**Background**

Canteens, hotels and bakeries cook ahead and must bring hot food through the germ-growing range quickly. Small kitchens want a self-contained ten-tray blast chiller and shock freezer that plugs into an ordinary socket. We plan 1,500 a year.

**Goals**

- Chill 25 kg of food from +70 to +3 °C at the core in 90 minutes, or freeze 15 kg from +70 to -18 °C in 240 minutes, in a room at 32 °C. Keep running at 43 °C.
- Ten levels, each taking a 600 x 400 mm baking tray or a GN 1/1 pan (EN 631, 530 x 325 mm), 40 mm deep. At least eight levels take 65 mm pans. Food and pans together weigh 350 N.
- A door that opens at least 100 degrees, stays open during loading, and survives a 100 N lean on its free edge at the end of its travel. Its seal must not freeze on.
- No plumbing: hold at least 2 litres of meltwater.

**Constraints**

- It stands in a bay 800 mm wide and 900 mm deep, including room for its air, under a wall shelf at 1,300 mm. Sizes count over everything that stands out with the door shut, except the cord, and with the feet fully out.
- At most 130 kg, the carrier's limit for two people.
- 230 V, 50 Hz, CEE 7/7 plug, at most 1,800 W.
- No opening over 12 mm wide toward moving parts. Electrical safety to EN 60335-2-89.
- Surfaces near food withstand daily washing and kitchen cleaners.
- Factory cost at most 1,700 euros.
- We are a catering-equipment maker with sheet-metal, welding, machining, tube, foaming, painting and wiring shops. Regular suppliers deliver castings, mouldings, extrusions, glass, refrigeration and electrical units.

The designer's answer:

**How much cold, and what leans on what**

1. **Cooling output: 1,500 W at -10 °C.** Chilling needs 25 kg x 3.6 kJ/kgK x 67 K = 6.0 MJ, or 1,120 W averaged over 90 minutes. Freezing 15 kg takes about 8 MJ in 240 minutes, or 560 W. The margin covers fans, wall losses and the slow end of the cycle.

2. **The door sets the worst mechanical load.** A 100 N lean acts 731 mm from the hinge axis: 73 Nm. The trays are light by comparison: 350 N over 20 rails is 17.5 N each.

**Fitting three machines into one bay**

3. **The coil stands behind the trays.** Fans, coil and air gaps take 176 mm, not counting the fan guards. Beside the trays, they would widen the 750 mm cabinet to 926 mm; above them, they would break the 1,300 mm limit.

4. **The condensing unit goes underneath.** On top, its 34 kg would sit high and its warm air would collect under the shelf. A stock unit of this output is about 330 mm high. It would raise the cabinet from 1,232 to 1,276 mm, or 1,306 with the feet out. I therefore order one 286 mm high and accept the special purchase.

5. **Walls hold about 60 mm of foam.** At 0.025 W/mK, the 2.6 m² round the chamber and a 50 K difference lose about 55 W, and somewhat more because door and floor are thinner. Walls 20 mm thicker would bring the overall width to 812 mm.

6. **Foam carries the skins.** Stainless 304 sheets of 0.8 mm, bonded by foam, replace a separate skeleton. With about 7 m² of skin, 1 mm sheet would add 11 kg. Deck, roof, base, skids, tray cradle and baffle are hidden, so galvanised steel saves money there.

**Keeping the cold side off the warm side**

7. **The liner stops 15 mm behind the front frame.** PVC strips 2 mm thick bridge the gap. Ferritic 430 strips on the frame face the gasket's magnet, because 304 wouldn't hold it. A heating cable of 10 W/m behind them keeps the seal from freezing on. The shut door squeezes the gasket by 1.8 mm.

8. **The floor is a pressed pan.** It falls 1 degree from all sides to a flush drain. A hose leads to a 2.4 litre tray that pulls out at the front.

**Air over ten trays**

9. **Two 300 mm fans pull air from between the trays and push it through the coil.** It returns round the fan panel and along the walls. The coil has 24 tubes of 12.7 mm and 303 fins: 303 x 2 x 0.01097 m² = 6.6 m² of fin. It leaves 58 mm behind the fins for the air to turn.

10. **Each rail has two steps.** The upper ones leave 606 mm for the 600 mm tray; the lower ones leave 540 mm for the 530 mm pan. Separate runners would double the count. The pitch is 69 mm, so a 65 mm pan clears the next by 4 mm, less its rim. The lowest pan hangs 46 mm above the sill and can only be 40 mm deep.

**Hot food must not overload the compressor**

11. **The expansion valve limits the evaporating temperature to -10 °C.** I estimate that a plain valve would let the input reach about 1,900 W under hot food, over the limit. With this valve the rating is 1,300 W for the unit, 140 for the fans, 28 for the heater and 5 for the controller: about 1,475 W.

12. **No flame in the foamed chamber.** The copper lines are foamed into the rear wall and brazed to the unit below. Inside, two pressed connectors join them to the coil.

13. **Front slots feed the condenser.** 350 slots of 26 x 5.5 mm give 0.050 m². A baffle keeps warm air from coming round again.

**A door that ends at a stop**

14. **A sprung cartridge carries the door and holds it open beyond 70 degrees.** At 110 degrees a polyurethane buffer under the door meets a lug on the lower hinge bracket, 47 mm from the axis. The force is 73 Nm / 0.047 m = 1.55 kN, on 34 x 4 mm: 11 MPa. A longer lug would lower this but stand further into the aisle.

15. **A 6 mm plate and a 2 mm gusset back that bracket.** They lead the moment into deck and side, as the 1 mm frame can't take it alone.

**Making 1,500 a year**

- Most sheet parts are laser cut or turret punched, then folded. They need no dedicated tools, which serves the cost target. Flanges stop short of corners, and collars give tapping screws a grip in thin sheet.
- Tray rails, at 30,000 a year, earn a progressive die.
- The liner floor earns a one-stroke press tool, since folding can't make its fall.
- Breakers, gasket and gasket retainers are extruded and mitred. The drain, the buffer and the stop lug's guard are moulded.
- Hinge brackets and door stop are cut from plate; the backing plates are sawn from flat bar and tapped.
- Coil tubes and lines are bent and brazed; fins are stamped and stacked on their collars. Once its return bends are brazed, the coil is dipped in clear epoxy, with caps that keep its two open tube ends bare for brazing, and baked. Valve and elbow are brazed on last, with a wet cloth before the fins.
- Bought: condensing unit, axial fans, valve, controller, switch, sensors, electrical parts, hinge cartridge, legs, fasteners and foam resin.

**Order of assembly**

1. Join cradle, skids, base and baffle. Fit legs, condensing unit, earth studs and terminal box.
2. Weld the liner and set its studs.
3. Weld the hinge backing into the left stile. Join deck, frame, roof and sides.
4. Slide in the liner from the rear, lay in lines and conduit, rivet on the rear cover, and foam.
5. Fit heater, mastic and PVC breakers.
6. Set the body on the base 10 mm back, push it forward into the unit's sockets, screw and braze.
7. Hang the finished coil and press its connectors. Leak test, evacuate and charge.
8. Fit fan panel, racks, lower bracket with its guard, and front panel.
9. Foam the door, hang it, and fit the upper hinge and gasket.
10. Fit rear guard, top cover and drip tray. Test earthing, insulation and pull-down. Take door and racks out again and box them.

**Check against the brief**

- **Chilling in 90 minutes: to be tested.** I estimate 85 from a pre-cooled cabinet at 32 °C. From a warm start it is about 95, a miss. The controller is therefore set to cool the empty cabinet before each load, which costs the kitchen some waiting. Whether the 90 minutes may start from a pre-cooled cabinet is a question for the buyer, still open.
- **Freezing in 240 minutes: to be tested.** Estimate: 160.
- **Running at 43 °C: to be tested.** I estimate 110 minutes for chilling then, as the front slots limit the condenser's air.
- **Ten levels for both formats: met.** Nine take 65 mm pans. Mixed loads need care: a pan directly above a baking tray shares 59 mm of height with it, so two 40 mm deep ones don't fit. They need an empty level between them, or all pans below the baking trays, which costs no level; the buyer has yet to say if that will do.
- **350 N on the rails: met.** 17.5 N at 48 mm on a ledge 325 mm long and 1 mm thick gives 16 MPa, with the load spread evenly. If only the 20 mm of web at each of its two uprights carried it, that would be 126 MPa, still under the yield of 230. Each of the eight wall studs carries 44 N.
- **Door opening: met,** 110 degrees, held open by the cartridge.
- **100 N lean: to be tested.** The buffer should give about 1.5 mm, or 2 degrees.
- **Seal not freezing on: to be tested.**
- **Meltwater: met,** 2.4 litres.
- **Bay: met.** 772 mm wide and 808 mm deep, leaving 92 mm for air. The stop lug stands 13 mm beyond the left side and 44 mm in front of the door, where a shin can find it. A soft polyurethane guard, 5 mm thick and glued on, therefore rounds its tip and outer edge, and brings these figures to 19 and 48 mm. It is no higher than the lug, so the door passes 2 mm above it. The edge that meets the buffer stays bare.
- **Height: met,** 1,262 mm with the feet out.
- **Mass: missed.** About 138 kg by adding up the parts, 8 over. Coil, condenser and compressor are the price of the 90 minutes. The door, about 12 kg, and the tray racks, about 7, therefore travel in a second box and are fitted on site: 138 - 12 - 7 = 119 kg to carry. What the packing adds must still be weighed. Until the buyer agrees to two boxes and fitting on site, the 8 kg remain to be saved.
- **Supply: met by rating,** 1,475 W; the input under hot food, in a room at 43 °C, is to be tested.
- **Openings: met.** Under each end plate of the coil, a wedge stays open above the fan panel's lower return and leads behind the lower fan. The return therefore starts at a height of 426 mm, which leaves 436 - 427 = 9 mm at most; from 414 mm it would leave about 20. Longer end plates would close the wedge, but at 742 mm they wouldn't pass the 732 mm door opening. The other openings are 7.4 mm in the fan guards, 6 mm in the rear slots, 10 mm at the screwdriver holes, and at most 11 mm beside the drain hose in the base.
- **Electrical safety: to be tested.** The cord's terminals and the power relay sit in a closed box, and frame, liner, front panel, fans and compressor are earthed.
- **Washing: open at the coil.** Liner, racks and fan panel are 304, which withstands it. Ordinary fans have painted steel guards and blades and blackened screws, so I order a wash-proof type, IP55, with these parts in stainless steel and the motor epoxy-coated. Alkaline cleaners attack the bare aluminium of the coil's fins, hence the dip in epoxy. Both cost extra. How long the epoxy lasts under daily cleaning is to be tested. Valve, elbow, connectors and line ends are still bare brass and copper, which cleaners with ammonia attack; they need a coating or cover before release.
- **Cost: not costed.** Hidden galvanised parts and few dedicated tools serve it; the special condensing unit, coated fins, wash-proof fans and second box work against it. Quotes and shop hours must be added up against the 1,700 euros before release.
- **Thin spot:** only 27 mm of foam lies under the floor beside the drain.

design.py (build123d, millimetres) builds the pieces and their assembly, and ends with product, the parts list, where each made piece names the folder of its shop programs. Its other words: bodies: what moves as one, the first standing still; joins: how the copies of a body hold; joints: a tree, each at 0 in the pose drawn; holds_by: the pair that keeps a setting, or hand, or load; stops: copies that meet at the end of a range; cables: drawn only; order: each copy with the way it comes from, and how far; show: about six seconds of the product at work; comes_out: pulls right out; bends: pressed aside as the other moves; carries: the load of its use; yearly: how many are made in a year; spec: the ratings, loads, sizes and flows of such a product. Part 1 of 4:

FILE: design.py
"""Ten-tray blast chiller. The panels of the cabinet and of the shut door share one datum: the floor, under the middle of the front frame."""
import math

from build123d import *
from build123d.topology import SkipClean


# Sheet
SKIN, SHEET, PLATE = 0.8, 1, 2  # skins; frame and fittings; base, targets and door channels
FLANGE, RELIEF = 20, 2  # a skin's flange, and how far from the corner it ends
CLEAR_4, CLEAR_5, CLEAR_6, CLEAR_8 = 4.5, 5.5, 6.6, 9  # holes for screws
ADJUST, WIDE_5 = 3, 8  # travel in a screw's slot; a hole that gives an M5 as much in every direction, under a large washer
PILOT, COLLAR, DRIVER_HOLE, RIVET_HOLE, CLINCH_HOLE, LEG_NUT_HOLE, GLAND_HOLE, FUSE_HOLE = 3.2, 0.9, 10, 4.1, 5.4, 13, 16.2, 12.2
WASHER_T, LARGE_WASHER_T, SPRING_WASHER_T, NUT_5 = 1.6, 1, 1.2, 4.7  # ISO 7089 M6, ISO 7093 M5, DIN 127 M5, ISO 4032 M5
GROMMET_HEAD = 2
WALL_STUD_D, WALL_STUD_HEAD, WALL_STUD_L = 6.5, 1, 8  # body and flange of the blind rivet studs in the liner

# Cabinet
HALF = 375
OUTER = HALF + SKIN  # top cover and front panel lap over the sides
BOTTOM, DECK, TOP = 75, 365, 1232
FRONT, SEAM, BACK, REAR = -35, 20, 655, 705
ROOF = TOP - 2 * SKIN
FRAME_X, HEAD_H, SILL_H, FRAME_MITRE = 320, 56, 54, 38  # inner edge of the stiles; heights of head and sill; mitre under the cover
STILE_RETURN, SIDE_RETURN, REAR_RETURN, ROOF_FLANGE = 15, 20, 18, 36
COVER_SKIRT, COVER_BEVEL = 22, (8, 13)
COVER_HOOK, CATCH_L, CATCH_REACH, CATCH_PLAY, COVER_TILT = 14, 560, 30, 0.3, 2.5  # the cover hooks on at the front
COVER_SCREWS = [(x, TOP - 12) for x in (-250, 0, 250)]
REAR_SPLIT = DECK - 1
REAR_SCREW_X, GUARD_SCREW_Z = 365, (100, 335)
RIVET_X, DECK_RIVET_Z, ROOF_RIVET_Z = (-315, -100, 100, 315), DECK + 11, TOP - 28
BACK_RIVETS = [(x, z) for x in RIVET_X for z in (DECK_RIVET_Z, ROOF_RIVET_Z)]
POUR_HOLE, BODY_POUR_Z, DOOR_POUR_X = 16, (500, 1100), (-200, 200)  # one hole takes the foam gun, the other lets the air out
REAR_SLOT, REAR_SLOT_ROWS, REAR_SLOT_PITCH, REAR_SLOT_Z = (34, 6), 21, 12.2, 214
REAR_SLOT_COLUMNS, REAR_COLUMN_PITCH = 14, 45

# Chamber
OPEN_X, OPEN_BOTTOM, OPEN_TOP = 310, 430, 1162
OPEN_Z, OPEN_HALF = (OPEN_BOTTOM + OPEN_TOP) / 2, (OPEN_TOP - OPEN_BOTTOM) / 2
TARGET_W, BREAKER_DEPTH, BREAKER_T = 24, 24, 2
HEATER_U, HEATER_D, HEATER_R, HEATER_AT, HEATER_GAP, HEATER_TAIL = 6, 3, 8, (172, 10), 20, 205  # its lead hangs beside the controller, and ends below it
HEATER_REBATE, HEATER_HOLE, HEATER_BORE = 10, 10, 8  # the heater's room behind the breakers, and the tube for its lead
HEATER_MOUTH, MASTIC_RISE = DECK - 5, 20  # the tube's lower end; the sealant behind the lower mitres
LINER_X, LINER_FRONT, LINER_BACK = OPEN_X + BREAKER_T, 16, 644
RIM, CEILING = OPEN_BOTTOM - BREAKER_T, OPEN_TOP + BREAKER_T
CEILING_FLANGE = 15
FLOOR_SINK, FLOOR_SLOPE, FLOOR_FALL, FLOOR_CORNER, FLOOR_FILLET = 32, 25, 1, 80, 8  # the floor is a pressed pan that falls to the drain from all sides
FLOOR = RIM - FLOOR_SINK
FLOOR_PAN, FLOOR_PAN_Y, FLOOR_LAP = (612, 608), 334, 8
FLOOR_SIZE, FLOOR_Y = (2 * (LINER_X + FLOOR_LAP), LINER_BACK + FLOOR_LAP - LINER_FRONT), (LINER_FRONT + LINER_BACK + FLOOR_LAP) / 2
DRAIN_AT, DRAIN_D, DRAIN_BORE, DRAIN_HEAD, DRAIN_L, DRAIN_TAPER = (190, 420), 20, 16, (32, 2), 75, 1.4
DRAIN_HOLE, DRAIN_WELL, HOSE_BORE, HOSE_WALL, HOSE_Z, HOSE_HOLE, CLIP_Z = DRAIN_D + 0.5, 50, 17, 2, (54, 344), 23, 331
HARNESS_AT, GROMMET_HOLE, LINER_EARTH_Z = (285, 620), 20, 790
CONDUIT_D, CONDUIT_R, CONDUIT_Y, CONDUIT_MOUTH = 25, 25, 672, LINER_BACK - 3
CONDUIT_PATH = [(HARNESS_AT[0], CONDUIT_MOUTH, HARNESS_AT[1]), (HARNESS_AT[0], CONDUIT_Y, HARNESS_AT[1]), (HARNESS_AT[0], CONDUIT_Y, DECK - 10)]
CORD, FAN_CABLE, SENSOR_CABLE, WIRE, CORE = 8.4, 5, 3.5, 2.8, 1.6
HARNESS = [(5.5 * math.cos(math.radians(a)), 5.5 * math.sin(math.radians(a)), d)
           for a, d in ((-36, FAN_CABLE), (36, FAN_CABLE), (108, SENSOR_CABLE), (-108, SENSOR_CABLE), (180, WIRE))]  # the cables' places in the grommets

# Racks: the upper step takes a 600 x 400 tray, the lower the rim of a GN 1/1 pan (EN 631, 530 x 325)
LEVELS, RAIL_PITCH, RAIL_Z, RAIL_Y = 10, 69, 486, 236
RAIL_L, RAIL_WEB_L, RAIL_WEB, RAIL_STEP_X, RAIL_STEP, RAIL_W, RAIL_CORNER = 400, 436, 33, 33, 10, 49, 2  # 510 between the tips
UPRIGHT_W, UPRIGHT_D, UPRIGHT_Z, UPRIGHT_Y, UPRIGHT_STUDS = 20, 8, (432, 1161), (56, 388), (444, 1154)  # a 40 mm tray passes under the upper nuts

# Fans and evaporator
PANEL_Y, PANEL_X, PANEL_BOTTOM, PANEL_TOP, PANEL_EDGE = 468, 248, 426, 1138, 28  # the edges are folded forward, and stop the trays short of the guards
PANEL_SCREW_X, PANEL_SCREW_Z = 239, (600, 753, 820, 965)
FAN_Z, FAN_D, FAN_HOLE, GUARD_D, FAN_LEG_R = (605, 962), 300, 308, 320, 180
FAN_PLATE_D, FAN_PLATE_Z, FAN_PLATE_SCREWS, GUARD_Z, GUARD_RINGS, GUARD_SKIRT, GUARD_WIRE, LEG_WIRE = 90, 18, 38, 14, 12, (4, 9), 2, 4
IMPELLER_Z, IMPELLER_H, BLADE_PITCH, FAN_DEPTH, RING_L, RING_PLAY = -21, 32, 22, 64, 36, 0.4
COIL_Y, COIL_Z = 561, 436  # 32 behind the blades and 58 before the rear wall
TUBE_D, TUBE_WALL, TUBE_RISE, TUBE_STAGGER, TUBE_END = 12.7, 0.8, 30, 25, 12  # 1/2 in copper tube
PACKS, PACK_TUBES, FINS, FIN_PITCH, FIN_T, FIN_HOLE = 3, 8, 101, 4.5, 0.25, 12.8
FIN_W, PACK_H, PACK_L = 2 * TUBE_STAGGER, PACK_TUBES * TUBE_RISE, (FINS - 1) * FIN_PITCH + FIN_T
CHEEK_X, CHEEK_T = (PACK_L + FIN_T) / 2, 1.5
TUBES = [(COIL_Y + (k % 2 - 0.5) * TUBE_STAGGER, COIL_Z + (k + 0.5) * TUBE_RISE) for k in range(PACKS * PACK_TUBES)]
FIN_HOLES = [(y - COIL_Y, z - COIL_Z) for y, z in TUBES[:PACK_TUBES]]
BEND_R, BEND_TILT = math.hypot(TUBE_RISE, TUBE_STAGGER) / 2, math.degrees(math.atan2(TUBE_RISE, TUBE_STAGGER))
HAIRPIN_L, RETURN_D, RETURN_WALL, RETURN_L, SOCKET = 2 * CHEEK_X + 6 + TUBE_END, 11, 0.6, 20, 8
TUBE_X = CHEEK_X + TUBE_END  # the hairpins' open ends
EAR_Z, EAR_H, BAR_L, BAR_LEG, BAR_STUD_X = (530, 1060), 50, 600, 12, 288
HOLDER_AT, HOLDER_W, HOLDER_LEG, HOLDER_HOLES, SENSOR_D = (190, 784), 44, 24, (10, 14), 6
PANEL_GROMMET_AT = (PANEL_X, PANEL_Y - PANEL_EDGE / 2 - 0.5, 786)

# Condensing unit and refrigerant lines
LIQUID_D, SUCTION_D, LINE_WALL, LINE_R, LINE_X = 6.35, 9.52, 0.7, 20, 258
RISER_X, RISER_Y = (180, -340), 680  # the lines come down on either side of the unit's way out
UNIT_X, UNIT_Y, UNIT_W, UNIT_D, UNIT_H, UNIT_HOLES = -80, 260, 420, 460, 286, (390, 400)
UNIT_FAN_D, UNIT_FAN_AT, UNIT_POT, POT_Y, POT_BOX_Z = 254, (0, -90, 153), (235, 180, 220), 72, 172
CONDENSER_W, CONDENSER_D, CONDENSER_Y, CONDENSER_Z, SHROUD_D = 460, 100, UNIT_Y - UNIT_D / 2 + 6, 20, 20  # five rows, as wide as the field of front slots
RECEIVER_D, RECEIVER_L, RECEIVER_Y, DRIER_Y, SERVICE_VALVE, SERVICE_Y = 60, 150, -10, 150, 18, (85, 170)  # along the unit
BAFFLE_X, BAFFLE_Y, BAFFLE_SEAL, BAFFLE_SEAL_T = (1 - FRAME_X, 160), 29, 15, 10  # the seal is squeezed to 7
INTAKE = (CONDENSER_W - 2 * BAFFLE_SEAL, UNIT_H - CONDENSER_Z - 2 * BAFFLE_SEAL)
STUB_X, LIQUID_Z, SUCTION_Z = 197, 80, 140
FITTING = 20  # from the corner of valve or elbow to the mouth of its socket
STUB_Y = UNIT_Y + UNIT_D / 2 - SOCKET
TAIL_Y, JOINT_X, JOINT_Y, JOINT_Z, JOINT_L = 470, 285, 515, (700, 960), 28  # the coil's tails meet the lines in front of the return bends, in reach of the pliers
LINE_HOLES = (12, 16)  # for the lines' grommets, in liner and deck
# The coil is fed at its lowest tube and sucked from its highest, so that it can't drain into the compressor; the lines run down inside the rear wall
LIQUID_TAIL, SUCTION_TAIL = ([(LINE_X, y - FITTING + SOCKET, z), (LINE_X, TAIL_Y, z), (JOINT_X, TAIL_Y, joint), (JOINT_X, JOINT_Y - 0.5, joint)]
                             for (y, z), joint in zip((TUBES[0], TUBES[-1]), JOINT_Z))
LIQUID_PATH, SUCTION_PATH = ([(JOINT_X, JOINT_Y + 0.5, joint), (JOINT_X, RISER_Y, joint), (riser, RISER_Y, joint), (riser, RISER_Y, BOTTOM + z),
                              (x, RISER_Y, BOTTOM + z), (x, STUB_Y, BOTTOM + z)]
                             for joint, riser, x, z in zip(JOINT_Z, RISER_X, (UNIT_X + STUB_X, UNIT_X - STUB_X), (LIQUID_Z, SUCTION_Z)))
RISERS = [(LIQUID_PATH, LIQUID_D, LINE_R), (SUCTION_PATH, SUCTION_D, LINE_R), (CONDUIT_PATH, CONDUIT_D, CONDUIT_R)]
BULB_AT, BULB_L, LAGGING = (LINE_X, 520, TUBES[-1][1]), 32, 5

# Base
BASE_X, BASE_LIP = 372, 20
BASE_SCREWS = [(x, y) for x in (-364, 364) for y in (60, 340, 620)]
SKID_L, SKID_W, SKID_H, SKID_BRIM = 690, 70, 24, 14
LEG_X, LEG_Y, LEG_D, FOOT_D, FOOT_H = 300, (118, 585), 48, 60, 20
LEG_NUT_HEAD, STEM_D, STEM_L, STEM_PITCH, FOOT_TRAVEL = (19, 2), 30, 45, 3, 30
LEG_TOP, LEG_STUD = BOTTOM - PLATE, 20
SKID_Z = BOTTOM - PLATE - SKID_H
TRAY_AT, TRAY, TRAY_PULL = (110, 349), (450, 240, 25), (38, 11)
CRADLE_L, CRADLE_W, CRADLE_H, CRADLE_LIP, CRADLE_STOP, SPANNER_HOLE = 452, 246, 28, 15, (100, 12), 25
CRADLE_Y, CRADLE_Z = TRAY_AT[1] + TRAY[0] / 2, SKID_Z - CRADLE_H
BODY_SHIFT = SOCKET + 2  # the body is set down so far back, and pushed forward into the unit's sockets

# Terminal box and earth
BOX_AT, BOX, BOX_WALL, BOX_LUG, BOX_BOSS, BOX_ENTRY, LID_SCREWS = (255, 235), (150, 110, 70), 2.5, (166, 4), 15, 35, (136, 96)
STRIP_AT, RELAY_AT, GLAND_X, FUSE_X, OUTLET_X = (40, 15), (-40, 5), 45, 40, 0  # in the box
POLE_PITCH, STRIP_WEB, RELAY, RELAY_HOLES, RELAY_FOOT, RELAY_TAB = 8, 6.4, (34, 50, 34), 60, 3, 8
RELAY_TABS = [(x, y) for y in (18, 0, -18) for x in (9, -9)]  # contacts in, contacts out, coil
OUTLET = [(0, 0, WIRE), *[(5.5 * math.cos(k * math.pi / 3), 5.5 * math.sin(k * math.pi / 3), WIRE) for k in range(6)]]
CORD_AT, CORD_HOLE, PLUG_AT = (320, BOTTOM + BOX_ENTRY), 12, (150, 650, 19.75)
EARTH_SCREWS, LUG_T, LUG_L, LUG_D = [(190 + 35 * k, 48) for k in range(4)], 0.8, 12, 4
EARTH_LUGS = (1, 2, 2, 2, 1, 1, 1)  # on each stud; the supply's earth has the first to itself
PANEL_EARTH_AT, STILE_EARTH_AT = (300, 130), (332, 160)

# Front panel
FRONT_TOP, FRONT_SCREW_Y, FRONT_SCREW_Z, FRONT_EAR = 369, 9, (103, 264), 18
SLOT, SLOT_PITCH, SLOT_COUNT, ROW_PITCH, ROW_COUNT = (26, 5.5), 12.8, 35, 24.4, 10
SLOT_FIELD, ROW_SHIFT = (-92, 236), 2
OVERLAY_AT, OVERLAY, OVERLAY_R, OVERLAY_T = (266, 264), 184, 4, 0.5
DISPLAY, DISPLAY_R, DISPLAY_Z = (86, 28), 1, 212
CONTROL_Z, CONTROL_CUT, CONTROL_STUDS, CONTROL_FLANGE, CONTROL_BOX = 240, (156, 100), (140, 122), (176, 142, 8), (96, 90, 70)
SWITCH_AT, SWITCH = (258, 130), (21, 24)
SWITCH_CUT, SWITCH_PIVOT, SWITCH_THROW, SWITCH_BODY, SWITCH_DEPTH = (19.2, 22), 1, 20, 12.5, 20
SWITCH_TABS = [(x, y) for x in (0, 7) for y in (-5.5, 5.5)]
REED_AT, REED_OFFSET = (280, -22), 9  # the magnet lies over one end of the reed

# Door
DOOR_OPEN, DOOR_SWING = 78, 110
PIVOT_X, PIVOT_Y = -356, -31
DOOR_IN, DOOR_OUT, DOOR_EDGE, DOOR_BOTTOM, DOOR_TOP = -12, -50, 357, 377, 1203
GRIP_LEG, GRIP_LIP = 28, 11
SEAL_U = 13
SEAL_X, SEAL_HALF = OPEN_X + SEAL_U, OPEN_HALF + SEAL_U
GROOVE = 6  # half the gap between door skin and door liner
BRACKET_X, BRACKET_NOSE, BRACKET_SCREWS, BRACKET_TAPER = (-18, 32), 10, (-8, 22), 17  # from the hinge's axis
STOP_X, STOP_Y, STOP_T = (24, 70), (6, 15), 6  # a block under the door holds the buffer
BUFFER_X, BUFFER_L, BUFFER_T, DOVETAIL = 47, 34, 9, 1.5  # the buffer meets the lower bracket's lug; its face points at the axis
LUG_X, LUG_W, LUG_R = (27, 68), 10, 4  # along the open door
LUG_GUARD = [(10, LUG_W - 2), (10, LUG_W + 14.5), (LUG_X[1] + 5, LUG_W + 4), (LUG_X[1] + 5, 0)]  # corners, along the open door and behind the edge that meets the buffer
LOWER_T, LOWER_Z, LOWER_LEG, LOWER_SCREW_Z = 5, DOOR_BOTTOM - 2, 70, 348
UPPER_T, UPPER_Z, UPPER_LEG, UPPER_SCREW_Z = 4, DOOR_TOP + 2, 25, 1222
NUT_PLATE, NUT_PLATE_END = (45, 50, 6), 7
HINGE_PLATE, HINGE_PLATE_X = (50, 60, 6), -346.5  # behind the lower bracket, up to the deck
GUSSET_BACK, GUSSET_H = 150, 40
PIN_D, PIN_PLAY, PIN_L, PIN_LEAD, SPIGOT_D, WELD_CHAMFER, BUSH_D, PRESS = 10, 0.05, 16, 1, 8, 1.5, 12, 0.06
CARTRIDGE, CARTRIDGE_L, POCKET_WALL, SPINDLE, CUT_PLAY = 14, 130, 1.5, 7, 0.2


def both_sides(half):
    """A symmetric outline from its right half."""
    return half + [(-u, v) for u, v in reversed(half)]


# Sections round the opening: across (outward from the opening), and toward the rear
BREAKER = [(0, -PLATE), (BREAKER_T, -PLATE), (BREAKER_T, BREAKER_DEPTH), (0, BREAKER_DEPTH)]  # parts the cold liner from the frame
TARGET = [(BREAKER_T, -PLATE), (BREAKER_T + TARGET_W, -PLATE), (BREAKER_T + TARGET_W, 0), (BREAKER_T, 0)]  # the face that the gasket and its magnet meet
RETAINER = both_sides([(5, -8), (5, 0), (12, 0), (12, 1), (1.6, 1), (1.6, -1), (3.5, -1), (3.5, -6.5)][::-1])
GASKET_SQUEEZE = 1.8
GASKET_H = -DOOR_IN - PLATE + GASKET_SQUEEZE
GASKET = both_sides([(0.6, -5), (2.4, -1.6), (2.4, -1), (1.5, -1), (1.5, 1), (13, 1), (13, 3), (6.5, 5), (11.5, 7), (11.5, 9.8), (9.5, GASKET_H)])
MAGNET_W, MAGNET_T, MAGNET_V = 9, 3, 9.7
MAGNET = both_sides([(MAGNET_W / 2, MAGNET_V - MAGNET_T / 2), (MAGNET_W / 2, MAGNET_V + MAGNET_T / 2)])
GASKET_CELLS = [both_sides([(12.4, 1.8), (12.4, 2.7), (5, 4.9), (10.9, 7.3)]), MAGNET,
                *[[(s * u, v) for u, v in ((5.2, 8), (10.9, 8), (10.9, 9.6), (9.3, 11.2), (5.2, 11.2))] for s in (1, -1)]]

# The door stop's buffer in plan, about the hinge's axis
BUFFER = [(BUFFER_X + u, v) for u, v in both_sides([(BUFFER_L / 2, 0), (BUFFER_L / 2, STOP_Y[0]), (BUFFER_L / 2 + DOVETAIL, BUFFER_T)])]

UP = (Align.CENTER, Align.CENTER, Align.MIN)
DOWN = (Align.CENTER, Align.CENTER, Align.MAX)


def folded(plane, points, start, end, t=SKIN, r=None):
    """Sheet that lies left of a polyline in the plane, from start to end along the third axis; r is the inside radius of its bends."""
    r = r or t
    line = [Vector(*p) for p in points]
    normals = [Vector(0, 0, 1).cross(b - a).normalized() for a, b in zip(line, line[1:])]
    other = [p + (m + n) * t / (1 + m.dot(n)) for p, m, n in zip(line, normals[:1] + normals, normals + normals[-1:])]
    way = sum(plane.z_dir)
    with BuildPart() as strip:
        with BuildSketch(plane.offset(start * way)) as section:
            Polygon(*line, *other[::-1], align=None)
            for k, (m, n) in enumerate(zip(normals, normals[1:]), 1):
                inner, outer = (other[k], line[k]) if m.cross(n).Z > 0 else (line[k], other[k])
                fillet(section.vertices().sort_by_distance(inner)[0], r)
                fillet(section.vertices().sort_by_distance(outer)[0], r + t)
        extrude(amount=end - start, dir=plane.z_dir * way)
    return strip.part


def block(xs, ys, zs, mode=Mode.ADD):
    """A box between two values on each axis."""
    with Locations((sum(xs) / 2, sum(ys) / 2, sum(zs) / 2)):
        Box(*(abs(b - a) for a, b in (xs, ys, zs)), mode=mode)


def holes(axis, points, d, depth=12):
    """Round holes along an axis, through the sheet at each point."""
    with Locations(*points):
        Cylinder(d / 2, depth, rotation={"X": (0, 90, 0), "Y": (90, 0, 0), "Z": (0, 0, 0)}[axis], mode=Mode.SUBTRACT)


def slots(plane, points, d, travel=ADJUST):
    """Slots along the plane's x, through the sheet that lies on it."""
    with BuildSketch(plane, mode=Mode.PRIVATE) as outline, Locations(*points):
        SlotCenterToCenter(travel, d)
    return extrude(outline.sketch, amount=6, both=True, mode=Mode.PRIVATE)


def collars(points, way, t=SKIN):
    """Pilot holes with drawn collars, for tapping screws that go into the sheet along way."""
    with Locations(*[facing(*point, way) for point in points]):
        Cylinder((PILOT + t) / 2, t + COLLAR, align=UP)
        Cylinder(PILOT / 2, t + COLLAR, align=UP, mode=Mode.SUBTRACT)


def grid(centre, spans):
    """The four corners of a rectangle."""
    return [(centre[0] + i * spans[0] / 2, centre[1] + j * spans[1] / 2) for i in (-1, 1) for j in (-1, 1)]

def mitred(outline, half, cells=()):
    """A length of section along x, mitred at both ends; it reaches to +-half at the section's origin."""
    with BuildPart() as bar:
        with BuildSketch(Plane.YZ):
            Polygon(*outline, align=None)
            for cell in cells:
                Polygon(*cell, align=None, mode=Mode.SUBTRACT)
        extrude(amount=half + 30, both=True)
        with BuildSketch():
            Polygon(*both_sides([(half - 30, -30), (half + 30, 30)]), align=None)
        extrude(amount=30, both=True, mode=Mode.INTERSECT)
    return bar.part


def pipe(points, d, wall=0, r=LINE_R):
    """Tube or wire along a polyline with bends of radius r."""
    with BuildPart() as tube:
        with BuildLine() as path:
            FilletPolyline(*points, radius=r)
        with BuildSketch(Plane(path.line @ 0, z_dir=path.line % 0)):
            Circle(d / 2)
            if wall:
                Circle(d / 2 - wall, mode=Mode.SUBTRACT)
        sweep(path=path.line)
    return tube.part


def u_bend(leg, d, wall=0, r=BEND_R):
    """A U of tube or wire about the origin, with its legs toward +x."""
    with BuildPart() as tube:
        with BuildLine() as path:
            Line((leg, -r), (0, -r))
            ThreePointArc((0, -r), (-r, 0), (0, r))
            Line((0, r), (leg, r))
        with BuildSketch(Plane((leg, -r, 0), z_dir=(1, 0, 0))):
            Circle(d / 2)
            if wall:
                Circle(d / 2 - wall, mode=Mode.SUBTRACT)
        sweep(path=path.line)
    return tube.part

def turned(outline):
    """A round piece from its half section (radius, z)."""
    with BuildPart() as piece:
        with BuildSketch(Plane.XZ):
            Polygon(*outline, align=None)
        revolve(axis=Axis.Z)
    return piece.part


# ---------------------------------------------------------------- shell

def make_right_side():
    with BuildPart() as side:
        add(folded(Plane.XY, [(HALF - STILE_RETURN, SEAM), (HALF, SEAM), (HALF, BACK), (HALF - SIDE_RETURN, BACK)], BOTTOM + RELIEF, TOP - SKIN - RELIEF))
        add(folded(Plane.XZ, [(HALF - FLANGE, BOTTOM), (HALF, BOTTOM), (HALF, TOP - SKIN), (HALF - FLANGE, TOP - SKIN)], SEAM + RELIEF, BACK - RELIEF))
        collars([(REAR_SCREW_X, BACK, z) for z in GUARD_SCREW_Z], FORE)
        collars([(x, y, BOTTOM) for x, y in BASE_SCREWS if x > 0], ABOVE)
    return side.part


def make_left_side():
    return mirror(make_right_side(), Plane.YZ)


def head_mitres():
    """The head's ends, mitred into the stiles."""
    low = ROOF - SKIN - HEAD_H
    with BuildPart() as ends:
        with BuildSketch(Plane.XZ):
            Polygon(*both_sides([(FRAME_X, low), (FRAME_X + FRAME_MITRE, low + FRAME_MITRE)]), align=None)
        extrude(amount=-SHEET)
    return ends.part


def make_right_stile():
    with BuildPart() as stile:
        add(folded(Plane.XY, [(FRAME_X, 0), (HALF, 0), (HALF, SEAM), (HALF - STILE_RETURN, SEAM)], BOTTOM, ROOF - SKIN, SHEET))
        add(head_mitres(), mode=Mode.SUBTRACT)
        holes("X", [(HALF, FRONT_SCREW_Y, z) for z in FRONT_SCREW_Z], CLINCH_HOLE)
    return stile.part


def make_left_stile():
    with BuildPart() as stile:
        add(mirror(make_right_stile(), Plane.YZ, mode=Mode.PRIVATE))
        holes("Y", [(PIVOT_X + x, 0, z) for x in BRACKET_SCREWS for z in (LOWER_SCREW_Z, UPPER_SCREW_Z)], CLEAR_5)
    return stile.part


def make_sill():
    with BuildPart() as sill:
        add(folded(Plane.YZ, [(0, DECK + SKIN + SILL_H), (0, DECK + SKIN), (FLANGE, DECK + SKIN)], -FRAME_X, FRAME_X, SHEET))
        holes("Z", [(*HEATER_AT, DECK)], HEATER_HOLE + 1)
    return sill.part


def make_head():
    with BuildPart() as head:
        add(folded(Plane.YZ, [(FLANGE, ROOF - SKIN), (0, ROOF - SKIN), (0, ROOF - SKIN - HEAD_H)], -FRAME_X, FRAME_X, SHEET))
        add(head_mitres())
    return head.part


def make_deck():
    """Underside of the insulated body. Its flanges and corners close the shell for the foam; lines and conduit are laid into its slots from the rear."""
    inside, back, ear = HALF - SKIN, REAR - SKIN, HALF - SIDE_RETURN - 1
    with BuildPart() as deck:
        add(folded(Plane.YZ, [(RELIEF, DECK), (back, DECK), (back, DECK + FLANGE)], -ear, ear))
        add(folded(Plane.XZ, both_sides([(inside, DECK + FLANGE), (inside, DECK)])[::-1], SEAM + RELIEF, BACK - RELIEF))
        for ys in ((RELIEF, SEAM - RELIEF), (BACK + RELIEF, back - RELIEF)):
            block((0.4 - inside, inside - 0.4), ys, (DECK, DECK + SKIN))
        with BuildSketch(Plane.XY.offset(DECK)):
            for (path, *_), width in zip(RISERS, (*LINE_HOLES, CONDUIT_D + 1)):
                SlotCenterPoint((path[2][0], REAR), path[2][:2], width)
        extrude(amount=FLANGE, mode=Mode.SUBTRACT)
        holes("Y", [(x, back, DECK_RIVET_Z) for x in RIVET_X], RIVET_HOLE)
        holes("Z", [(*DRAIN_AT, DECK)], DRAIN_HOLE)
        holes("Z", [(*HEATER_AT, DECK)], HEATER_HOLE)
    return deck.part


def make_roof():
    edge, back, ear = HALF - RELIEF, REAR - SKIN, HALF - SIDE_RETURN - 1
    with BuildPart() as roof:
        add(folded(Plane.YZ, [(back, ROOF - ROOF_FLANGE), (back, ROOF), (RELIEF, ROOF)], -ear, ear))
        block((-edge, edge), (RELIEF, back - RELIEF), (ROOF - SKIN, ROOF))
        holes("Y", [(x, back, ROOF_RIVET_Z) for x in RIVET_X], RIVET_HOLE)
        collars([(x, back, z) for x, z in COVER_SCREWS], FORE)
    return roof.part


def rear_channel(bottom, top):
    return folded(Plane.XY, both_sides([(HALF - REAR_RETURN, BACK), (HALF, BACK), (HALF, REAR)]), bottom, top)


def make_rear_cover():
    """The rear skin of the insulated body; its lower flange closes the deck's slots, and holds the lines' grommets in them."""
    under = DECK - SKIN
    with BuildPart() as cover:
        add(rear_channel(under + RELIEF, ROOF - SKIN))
        add(folded(Plane.YZ, [(REAR - FLANGE, under), (REAR, under), (REAR, DECK + FLANGE)], RELIEF - HALF, HALF - RELIEF))
        holes("Y", [(x, REAR, z) for x, z in BACK_RIVETS], RIVET_HOLE)
        holes("Y", [(x, REAR, z) for x, z in COVER_SCREWS], CLEAR_4)
        holes("Y", [(0, REAR, z) for z in BODY_POUR_Z], POUR_HOLE)
        for x, d in zip(RISER_X, LINE_HOLES):
            holes("Z", [(x, RISER_Y, under)], d)
    return cover.part


def make_rear_guard():
    with BuildPart() as guard:
        add(rear_channel(BOTTOM, REAR_SPLIT))
        for y, d in ((BACK, CLEAR_4), (REAR, DRIVER_HOLE)):  # the screws are reached through its face
            holes("Y", [(s * REAR_SCREW_X, y, z) for s in (-1, 1) for z in GUARD_SCREW_Z], d)
        holes("Y", [(CORD_AT[0], REAR, CORD_AT[1])], CORD_HOLE)
        with SkipClean():
            with Locations(*[Location((s * HALF, (BACK + REAR) / 2, REAR_SLOT_Z), (90, 90, 0)) for s in (-1, 1)]):
                with GridLocations(1, REAR_SLOT_PITCH, 1, REAR_SLOT_ROWS):
                    Box(*REAR_SLOT, 4 * SKIN, mode=Mode.SUBTRACT)
            with Locations(Location((-REAR_COLUMN_PITCH / 2, REAR, REAR_SLOT_Z), (90, 0, 0))):  # condenser air outlet
                with GridLocations(REAR_COLUMN_PITCH, REAR_SLOT_PITCH, REAR_SLOT_COLUMNS, REAR_SLOT_ROWS):
                    Box(*REAR_SLOT, 4 * SKIN, mode=Mode.SUBTRACT)
    return guard.part


def make_top_cover():
    """With its three screws out, it tilts off the catch and bares the upper hinge."""
    (run, drop), low = COVER_BEVEL, TOP - COVER_SKIRT
    with BuildPart() as cover:
        add(folded(Plane.YZ, [(REAR + SKIN, low), (REAR + SKIN, TOP), (FRONT + run, TOP), (FRONT, TOP - drop), (FRONT, low), (FRONT + COVER_HOOK, low)], RELIEF - OUTER, OUTER - RELIEF))
        add(folded(Plane.XZ, both_sides([(OUTER, low), (OUTER, TOP)]), FRONT + run + RELIEF, REAR + SKIN - RELIEF))
        with BuildSketch(Plane.YZ.offset(HALF), Plane.YZ.offset(-OUTER)):  # the skirts close the corners
            Polygon((FRONT, low), (REAR + SKIN, low), (REAR + SKIN, TOP - RELIEF), (FRONT + run - 1, TOP - RELIEF), (FRONT, TOP - drop), align=None)
        extrude(amount=SKIN)
        holes("Y", [(x, REAR, z) for x, z in COVER_SCREWS], CLEAR_4)
    return cover.part


def make_cover_catch():
    low = TOP - COVER_SKIRT + SKIN + CATCH_PLAY
    return folded(Plane.YZ, [(-CATCH_REACH, low), (0, low), (0, ROOF - 4)], -CATCH_L / 2, CATCH_L / 2, SHEET)


def slot_rows():
    """Middle (x, z) and slant of each herringbone row, from the top."""
    return [((SLOT_FIELD[0] + ROW_SHIFT * (-1) ** k, SLOT_FIELD[1] + ((ROW_COUNT - 1) / 2 - k) * ROW_PITCH), -45 * (-1) ** k) for k in range(ROW_COUNT)]


def make_front_panel():
    with BuildPart() as panel:
        add(folded(Plane.XY, both_sides([(OUTER, 0), (OUTER, FRONT)])[::-1], BOTTOM + RELIEF, FRONT_TOP - RELIEF))
        add(folded(Plane.YZ, [(-0.5, FRONT_TOP), (FRONT, FRONT_TOP), (FRONT, BOTTOM), (-0.5, BOTTOM)], RELIEF - OUTER, OUTER - RELIEF))
        with BuildSketch(Plane.YZ.offset(HALF), Plane.YZ.offset(-OUTER)):  # ears on the stiles
            with Locations(*[(FRONT_SCREW_Y, z) for z in FRONT_SCREW_Z]):
                Rectangle(2 * FRONT_SCREW_Y, FRONT_EAR)
        extrude(amount=SKIN)
        holes("X", [(s * HALF, FRONT_SCREW_Y, z) for s in (-1, 1) for z in FRONT_SCREW_Z], CLEAR_4)
        block((1 - HALF, PIVOT_X + BRACKET_X[1] + ADJUST), (-10, 0), (FRONT_TOP - 1, FRONT_TOP + 1), Mode.SUBTRACT)  # clears the hinge bracket
        with BuildSketch(Plane.XZ.offset(-FRONT)):
            with Locations((OVERLAY_AT[0], CONTROL_Z)):
                Rectangle(*CONTROL_CUT)
            with Locations(SWITCH_AT):
                Rectangle(*SWITCH_CUT)
        extrude(amount=-SKIN, mode=Mode.SUBTRACT)
        with SkipClean(), Locations(*[Location((x + (k - (SLOT_COUNT - 1) / 2) * SLOT_PITCH, FRONT, z), (90, 0, slant)) for (x, z), slant in slot_rows() for k in range(SLOT_COUNT)]):
            Box(*SLOT, 4 * SKIN, mode=Mode.SUBTRACT)
    return panel.part


def make_overlay():
    with BuildPart() as overlay:
        with BuildSketch():
            RectangleRounded(OVERLAY, OVERLAY, OVERLAY_R)
            with Locations((0, DISPLAY_Z - OVERLAY_AT[1])):
                RectangleRounded(*DISPLAY, DISPLAY_R, mode=Mode.SUBTRACT)
        extrude(amount=OVERLAY_T)
    return overlay.part


def make_base():
    """Its rear lip is folded down, so that the condensing unit slides out over it."""
    under, lip, rear = BOTTOM - PLATE, FRAME_X - 5, REAR - RELIEF - PLATE
    with BuildPart() as base:
        add(folded(Plane.YZ, [(1, under + BASE_LIP), (1, under), (rear, under), (rear, BOTTOM - BASE_LIP)], -lip, lip, PLATE))
        block((-BASE_X, BASE_X), (6, rear - 3), (under, BOTTOM))
        holes("Z", [(x, y, under) for x, y in BASE_SCREWS], CLEAR_4)
        holes("Z", [(x, y, under) for x, y in grid((UNIT_X, UNIT_Y), UNIT_HOLES)], CLEAR_8)
        holes("Z", [(x, y, under) for x, y in EARTH_SCREWS + BOX_SCREWS], CLEAR_5)
        holes("Z", [(s * LEG_X, y, under) for s in (-1, 1) for y in LEG_Y], LEG_NUT_HOLE)
        add(slots(Plane((*DRAIN_AT, under), x_dir=AFT, z_dir=ABOVE), [(BODY_SHIFT / 2, 0)], HOSE_HOLE, BODY_SHIFT), mode=Mode.SUBTRACT)
    return base.part


def make_skid():
    """A hat section that stiffens the base and holds two legs sideways."""
    brim = SKID_W / 2 + SKID_BRIM
    with BuildPart() as skid:
        add(folded(Plane.YZ, both_sides([(brim, SKID_H - PLATE), (SKID_W / 2, SKID_H - PLATE), (SKID_W / 2, 0)])[::-1], -SKID_L / 2, SKID_L / 2, PLATE))
        holes("Z", [(s * LEG_X, 0, 0) for s in (-1, 1)], LEG_D + 1)
    return skid.part


def make_baffle():
    """Leads the air from the front slots through the condenser, and keeps the warm air behind from coming round again."""
    (left, right), top = BAFFLE_X, DECK - RELIEF
    with BuildPart() as baffle:
        add(folded(Plane.XY, [(right, FRONT + RELIEF), (right, BAFFLE_Y), (left, BAFFLE_Y), (left, 1.5)], BOTTOM + BASE_LIP, top))
        add(folded(Plane.YZ, [(BAFFLE_Y - FLANGE, BOTTOM), (BAFFLE_Y, BOTTOM), (BAFFLE_Y, top)], left + RELIEF, right - RELIEF))
        with Locations(INTAKE_AT):
            Box(*INTAKE, 4 * SKIN, mode=Mode.SUBTRACT)
    return baffle.part


def make_tray_cradle():
    """A lipped channel under the skids; the drip tray slides into it from the front, up to a tab, and the lips keep it from tipping."""
    half, (tab, high) = CRADLE_W / 2, CRADLE_STOP
    with BuildPart() as cradle:
        add(folded(Plane.YZ, both_sides([(half - CRADLE_LIP, CRADLE_H), (half, CRADLE_H), (half, 0)])[::-1], RELIEF, CRADLE_L))
        add(folded(Plane.XZ, [(-SKIN, high), (-SKIN, 0), (FLANGE, 0)], -tab / 2, tab / 2))
        holes("Z", [(CRADLE_Y - UNIT_Y - UNIT_HOLES[1] / 2, UNIT_X + UNIT_HOLES[0] / 2 - TRAY_AT[0], 0)], SPANNER_HOLE)  # under a bolt of the condensing unit
    return cradle.part


def make_drip_tray():
    """Its front wall runs on as a pull with a lip."""
    (w, d, h), (pull, lip) = TRAY, TRAY_PULL
    with BuildPart() as tray:
        add(folded(Plane.XZ, [(-w / 2, h), (-w / 2, 0), (w / 2, 0), (w / 2, h - SKIN), (w / 2 + pull, h - SKIN), (w / 2 + pull, h - lip)], 2 * SKIN - d / 2, d / 2 - 2 * SKIN))
        add(folded(Plane.YZ, both_sides([(d / 2, h), (d / 2, 0)])[::-1], 2 * SKIN - w / 2, w / 2 - 2 * SKIN))
        for s, top in ((-1, h), (1, h - RELIEF)):  # the corners are closed for welding
            block((s * w / 2, s * (w / 2 - SKIN)), (-d / 2, d / 2), (RELIEF, top))
            block((SKIN + 0.3 - w / 2, w / 2 - SKIN - 0.3), (s * d / 2, s * (d / 2 - SKIN)), (RELIEF, h))
    return tray.part


# ---------------------------------------------------------------- chamber

def liner_half(keep):
    """A side wall with half the back; the two are butt welded behind the coil."""
    with BuildPart() as liner:
        add(folded(Plane.XY, both_sides([(LINER_X + SKIN, LINER_FRONT), (LINER_X + SKIN, LINER_BACK + SKIN)]), RIM, CEILING + CEILING_FLANGE))
        for (x, z), d in [(HARNESS_AT, CONDUIT_D), *zip([(JOINT_X, z) for z in JOINT_Z], LINE_HOLES)]:
            holes("Y", [(x, LINER_BACK, z)], d)
        with Locations(*RACK_STUDS, *COIL_STUDS, LINER_EARTH):
            Cylinder(WALL_STUD_D / 2, 4 * SKIN, mode=Mode.SUBTRACT)
        split(bisect_by=Plane.YZ, keep=keep)
    return liner.part


def make_left_liner():
    return liner_half(Keep.BOTTOM)


def make_right_liner():
    return liner_half(Keep.TOP)


def make_liner_ceiling():
    top = CEILING + CEILING_FLANGE
    with BuildPart() as ceiling:
        add(folded(Plane.XZ, both_sides([(LINER_X, top), (LINER_X, CEILING)])[::-1], LINER_FRONT, LINER_BACK - RELIEF))
        add(folded(Plane.YZ, [(LINER_FRONT, CEILING), (LINER_BACK, CEILING), (LINER_BACK, top)], RELIEF - LINER_X, LINER_X - RELIEF))
    return ceiling.part


def floor_form(under):
    """The room above the liner's floor, or above a face so far under it."""
    grow, well, deep = 2 * under * math.tan(math.radians(FLOOR_SLOPE / 2)), DRAIN_WELL / 2, DRAIN_HEAD[1]
    lip, foot = (well + grow / 2, 0), (well + grow / 2 - deep / math.tan(math.radians(FLOOR_SLOPE)), -deep)
    with BuildPart() as funnel:  # with a well, so that the drain lies flush
        with BuildSketch(Plane((*DRAIN_AT, FLOOR - under), x_dir=AFT, z_dir=RIGHT)) as section:
            Polygon((0, -deep), foot, lip, (REAR, (REAR - lip[0]) * math.tan(math.radians(FLOOR_FALL))), (REAR, 2 * FLOOR_SINK), (0, 2 * FLOOR_SINK), align=None)
            fillet(section.vertices().sort_by_distance(foot)[0], FLOOR_FILLET + under)
            fillet(section.vertices().sort_by_distance(lip)[0], FLOOR_FILLET - under)
        revolve(axis=Axis((*DRAIN_AT, 0), ABOVE))
    with BuildPart() as form:
        with BuildSketch(Plane((0, FLOOR_PAN_Y, RIM - under), x_dir=RIGHT, z_dir=BELOW)):
            RectangleRounded(FLOOR_PAN[0] + grow, FLOOR_PAN[1] + grow, FLOOR_CORNER + grow / 2)
        extrude(amount=FLOOR_SINK + deep + 1)
        draft(form.faces().sort_by(Axis.Z)[1:-1], Plane((0, 0, RIM - under), z_dir=BELOW), 90 - FLOOR_SLOPE)
        add(funnel.part, mode=Mode.INTERSECT)
        fillet([e for e in form.edges() if FLOOR - under + 0.5 < e.center().Z < RIM - FLOOR_SINK / 2 and e.bounding_box().size.Z < FLOOR_SINK / 3], FLOOR_FILLET + under)
        mouth = form.edges().group_by(Axis.Z)[-1]
        block((-HALF, HALF), (-SEAM * 2, REAR), (RIM - under, RIM + 40))
        fillet(mouth, FLOOR_FILLET - under)
    return form.part


def make_liner_floor():
    with BuildPart() as floor:
        with Locations((0, FLOOR_Y, RIM)):
            Box(*FLOOR_SIZE, 3 * FLOOR_SINK)
        add(floor_form(SKIN), mode=Mode.INTERSECT)
        add(floor_form(0), mode=Mode.SUBTRACT)
        holes("Z", [(*DRAIN_AT, FLOOR)], DRAIN_HOLE)
    return floor.part


def make_breaker_rail():
    return mitred(BREAKER, OPEN_X)


def make_breaker_stile():
    return mitred(BREAKER, OPEN_HALF)


def make_target_rail():
    return mitred(TARGET, OPEN_X)


def make_target_stile():
    return mitred(TARGET, OPEN_HALF)

def make_body_foam():
    """Rigid polyurethane between shell and liner. The jig's plug closes the gap round the opening, and moulds the heater's rebate."""
    # it fills every corner and closes round each fastener; drawn with small voids there
    x, back, wall, inner, rebate = HALF - SKIN, REAR - SKIN, LINER_X + SKIN, SKIN + SHEET, OPEN_X + HEATER_REBATE
    with BuildPart() as foam:
        block((-x, x), (SEAM + SKIN, back), (DECK + SKIN, ROOF - SKIN))
        chamfer(foam.edges(), RELIEF)
        block((-FRAME_X, FRAME_X), (2 * SHEET, 2 * SEAM), (DECK + inner, ROOF - inner))
        block((STILE_RETURN - x, x - STILE_RETURN), (SHEET, 2 * SEAM), (DECK + FLANGE, ROOF - FLANGE))
        for s, zs in ((-1, (DECK, DECK + FLANGE)), (1, (ROOF - ROOF_FLANGE, TOP))):  # round the shell's flanges
            block((s * HALF, s * (HALF - SIDE_RETURN)), (BACK - RELIEF, BACK + RELIEF), (DECK, TOP), Mode.SUBTRACT)
            block((s * HALF, s * (x - SKIN)), (SEAM, BACK), (DECK, DECK + FLANGE), Mode.SUBTRACT)
            block((-HALF, HALF), (back - SKIN, REAR), zs, Mode.SUBTRACT)
        block((-wall, wall), (0, LINER_BACK + SKIN), (RIM - SKIN, CEILING + SKIN), Mode.SUBTRACT)
        block((-rebate, rebate), (0, LINER_FRONT), (OPEN_BOTTOM - HEATER_REBATE, OPEN_TOP + HEATER_REBATE), Mode.SUBTRACT)
        with BuildPart(mode=Mode.SUBTRACT):
            block((-LINER_X - FLOOR_LAP, LINER_X + FLOOR_LAP), (0, LINER_BACK + FLOOR_LAP), (DECK, RIM))
            add(floor_form(SKIN), mode=Mode.INTERSECT)
        with BuildPart(mode=Mode.SUBTRACT):  # round the ceiling's flanges
            block((-wall, wall), (0, LINER_BACK + SKIN), (CEILING, CEILING + CEILING_FLANGE))
            block((RELIEF - LINER_X, LINER_X - RELIEF), (0, LINER_BACK - RELIEF), (CEILING, TOP), Mode.SUBTRACT)
        for path, d, r in RISERS:
            add(pipe(path, d, r=r), mode=Mode.SUBTRACT)
        holes("Y", [(x, REAR, z) for x, z in BACK_RIVETS + COVER_SCREWS], 6, 20)
        holes("Y", [(0, REAR, z) for z in BODY_POUR_Z] + [(JOINT_X, LINER_BACK, z) for z in JOINT_Z], POUR_HOLE + 3, 6)
        holes("Z", [(x, RISER_Y, DECK) for x in RISER_X], max(LINE_HOLES) + 3, 6)
        holes("Z", [(*DRAIN_AT, DECK + 20)], DRAIN_D, 60)
        holes("Z", [(*HEATER_AT, DECK + 30)], HEATER_HOLE, 60)
        block((-HALF, PIVOT_X + BRACKET_X[1]), (0, 12), (UPPER_SCREW_Z - NUT_PLATE[1], TOP), Mode.SUBTRACT)  # round the nut plate
        with Locations(*RACK_STUDS, *COIL_STUDS, LINER_EARTH):
            Cylinder(WALL_STUD_D / 2 + 1, WALL_STUD_L, align=DOWN, mode=Mode.SUBTRACT)
    return foam.part


def make_drain():
    r, (head, high) = DRAIN_D / 2, DRAIN_HEAD
    return turned([(DRAIN_BORE / 2, high), (head / 2 - 1, high), (head / 2, high - 1), (head / 2, 0), (r, 0), (r - DRAIN_TAPER, -DRAIN_L), (DRAIN_BORE / 2 - DRAIN_TAPER, -DRAIN_L)])


def make_tray_rail():
    low = -SHEET - RAIL_STEP
    with BuildPart() as rail:
        add(folded(Plane.XZ, [(0, RAIL_WEB), (0, -SHEET), (RAIL_STEP_X, -SHEET), (RAIL_STEP_X, low), (RAIL_W, low)], -RAIL_L / 2, RAIL_L / 2, SHEET))
        with BuildSketch(Plane.YZ):  # the web runs on past the ledges and leads the tray in
            with Locations((0, RAIL_WEB)):
                RectangleRounded(RAIL_WEB_L, RAIL_WEB - RELIEF, RAIL_CORNER, align=(Align.CENTER, Align.MAX))
        extrude(amount=SHEET)
    return rail.part


def make_upright():
    with BuildPart() as upright:
        add(folded(Plane.XY, [(0, -UPRIGHT_W / 2), (UPRIGHT_D, -UPRIGHT_W / 2), (UPRIGHT_D, UPRIGHT_W / 2), (0, UPRIGHT_W / 2)], *UPRIGHT_Z, SHEET))
        holes("X", [(UPRIGHT_D, 0, z) for z in UPRIGHT_STUDS], CLEAR_5)
    return upright.part


def make_fan_panel():
    """Its returns close the room between fans and fins; the lower one rises from the floor, so that a cloth passes under it."""
    deep, between = COIL_Y - FIN_W / 2 - RELIEF, CHEEK_X - ADJUST
    with BuildPart() as panel:
        add(folded(Plane.YZ, [(deep, PANEL_TOP), (PANEL_Y, PANEL_TOP), (PANEL_Y, PANEL_BOTTOM), (deep, COIL_Z)], -between, between, SHEET))
        add(folded(Plane.XY, both_sides([(PANEL_X, PANEL_Y - PANEL_EDGE), (PANEL_X, PANEL_Y + SHEET)]), PANEL_BOTTOM + 3.5, PANEL_TOP - 2.5, SHEET))
        holes("Y", [(0, PANEL_Y, z) for z in FAN_Z], FAN_HOLE + RING_PLAY)
        holes("Y", [(x, PANEL_Y, z) for x, z in FAN_SCREWS], CLEAR_6)
        holes("X", [PANEL_GROMMET_AT], GROMMET_HOLE)
        add(slots(Plane.XZ.offset(-PANEL_Y), [(s * PANEL_SCREW_X, z) for s in (-1, 1) for z in PANEL_SCREW_Z], CLEAR_4), mode=Mode.SUBTRACT)
    return panel.part


def make_fan_ring():
    """The wall ring round the blades' tips."""
    return ring(FAN_HOLE - 2 * SHEET, (FAN_HOLE / 2, -RING_L), (FAN_HOLE / 2, 0))


def make_probe_holder():
    with BuildPart() as holder:
        add(folded(Plane.YZ, [(-HOLDER_LEG, -SHEET), (0, -SHEET), (0, HOLDER_LEG)], -HOLDER_W / 2, HOLDER_W / 2, SHEET))
        holes("Z", [(-HOLDER_HOLES[0], -HOLDER_HOLES[1], 0)], CLEAR_4)
        holes("Z", [(HOLDER_HOLES[0], -HOLDER_HOLES[1], 0)], SENSOR_D)
    return holder.part


# ---------------------------------------------------------------- evaporator

def make_right_cheek():
    """End plate of the coil: it carries the fan panel, and stands off the bars on two ears so that the air can leave."""
    front, rear = PANEL_Y + SHEET, LINER_BACK - WALL_STUD_HEAD - SHEET
    with BuildPart() as cheek:
        add(folded(Plane.XY, [(CHEEK_X, COIL_Y + FIN_W / 2), (CHEEK_X, front), (PANEL_X - RELIEF, front)], COIL_Z, COIL_Z + PACKS * PACK_H, CHEEK_T))
        for z in EAR_Z:
            add(folded(Plane.XY, [(CHEEK_X + FLANGE, rear), (CHEEK_X, rear), (CHEEK_X, COIL_Y)], z - EAR_H / 2, z + EAR_H / 2, CHEEK_T))
        holes("X", [(CHEEK_X, y, z) for y, z in TUBES], FIN_HOLE)
        collars([(PANEL_SCREW_X, front, z) for z in PANEL_SCREW_Z], AFT, CHEEK_T)
    return cheek.part


def make_left_cheek():
    return mirror(make_right_cheek(), Plane.YZ)


def make_coil_bar():
    """A channel across the rear wall, along the air's way: it takes both cheeks where they fall, and carries them to the studs."""
    half = EAR_H / 2 + 3
    with BuildPart() as bar:
        add(folded(Plane.YZ, [(-BAR_LEG, -half), (0, -half), (0, half), (-BAR_LEG, half)], -BAR_L / 2, BAR_L / 2, SHEET))
        holes("Y", [(s * BAR_STUD_X, 0, 0) for s in (-1, 1)], CLEAR_6)  # a size up, for the studs' scatter
    return bar.part


def make_fin_pack():
    """Each fin's drawn collars reach the next and sleeve the tubes; the gaps drain downward."""
    with SkipClean(), BuildPart() as pack:
        with BuildSketch(Plane.YZ):
            with Locations((PACK_H / 2, PACK_L / 2)), GridLocations(1, FIN_PITCH, 1, FINS):
                Rectangle(PACK_H, FIN_T)
        extrude(amount=FIN_W / 2, both=True)
        with Locations(*FIN_HOLES):
            Cylinder(FIN_HOLE / 2 + FIN_T, PACK_L, align=UP)
        holes("Z", FIN_HOLES, FIN_HOLE, 3 * PACK_L)
    return pack.part


def make_hairpin():
    return u_bend(HAIRPIN_L, TUBE_D, TUBE_WALL)


def make_return_bend():
    return u_bend(RETURN_L, RETURN_D, RETURN_WALL)


def make_liquid_line():
    return pipe(LIQUID_PATH, LIQUID_D, LINE_WALL)


def make_suction_line():
    return pipe(SUCTION_PATH, SUCTION_D, LINE_WALL)


def make_liquid_tail():
    return pipe(LIQUID_TAIL, LIQUID_D, LINE_WALL)


def make_suction_tail():
    return pipe(SUCTION_TAIL, SUCTION_D, LINE_WALL)


# ---------------------------------------------------------------- door and hinges

def make_door_skin():
    lip = SEAL_X + GROOVE
    with BuildPart() as skin:
        add(folded(Plane.XY, [(-lip, DOOR_IN), (-HALF, DOOR_IN), (-HALF, DOOR_OUT), (DOOR_EDGE, DOOR_OUT), (DOOR_EDGE, DOOR_IN), (lip, DOOR_IN)], DOOR_BOTTOM, DOOR_TOP))
    return skin.part


def door_channel(leg):
    """An end of the door, legs up; the inner leg lies flush with the skin's returns."""
    ends, lip, face = (RELIEF - HALF, DOOR_EDGE - RELIEF), SEAL_X + GROOVE - 0.3, DOOR_OUT + SKIN
    with BuildPart() as channel:
        add(folded(Plane.YZ, [(face, FLANGE), (face, 0), (DOOR_IN - 2 * PLATE, 0)], *ends, PLATE))
        add(folded(Plane.YZ, [(PIVOT_Y, 0), (DOOR_IN, 0), (DOOR_IN, leg)], -lip, lip, PLATE))
        for xs in ((ends[0], -lip - PLATE), (lip + PLATE, ends[1])):
            block(xs, (PIVOT_Y, DOOR_IN - 1), (0, PLATE))
    return channel.part


def make_bottom_channel():
    with BuildPart() as channel:
        add(door_channel(OPEN_Z - SEAL_HALF - GROOVE - DOOR_BOTTOM))
        with Locations((PIVOT_X, PIVOT_Y)):
            Box(CARTRIDGE + CUT_PLAY, CARTRIDGE + CUT_PLAY, 3 * PLATE, mode=Mode.SUBTRACT)
        holes("Z", [(x, PIVOT_Y, 0) for x in DOOR_POUR_X], POUR_HOLE)
    return channel.part


def make_top_channel():
    with BuildPart() as channel:
        add(mirror(door_channel(DOOR_TOP - OPEN_Z - SEAL_HALF - GROOVE), Plane.XY, mode=Mode.PRIVATE))
        holes("Z", [(PIVOT_X, PIVOT_Y, 0)], BUSH_D)
    return channel.part


def make_door_grip():
    with BuildPart() as grip:
        add(folded(Plane.XY, [(DOOR_EDGE, DOOR_OUT + GRIP_LEG), (DOOR_EDGE, DOOR_OUT), (HALF, DOOR_OUT), (HALF, DOOR_OUT + GRIP_LIP)], DOOR_BOTTOM, DOOR_TOP, SHEET))
    return grip.part


def make_door_liner():
    with BuildPart() as liner:
        with BuildSketch():
            RectangleRounded(2 * (SEAL_X - GROOVE), 2 * (SEAL_HALF - GROOVE), 2)
        extrude(amount=-SKIN)
    return liner.part
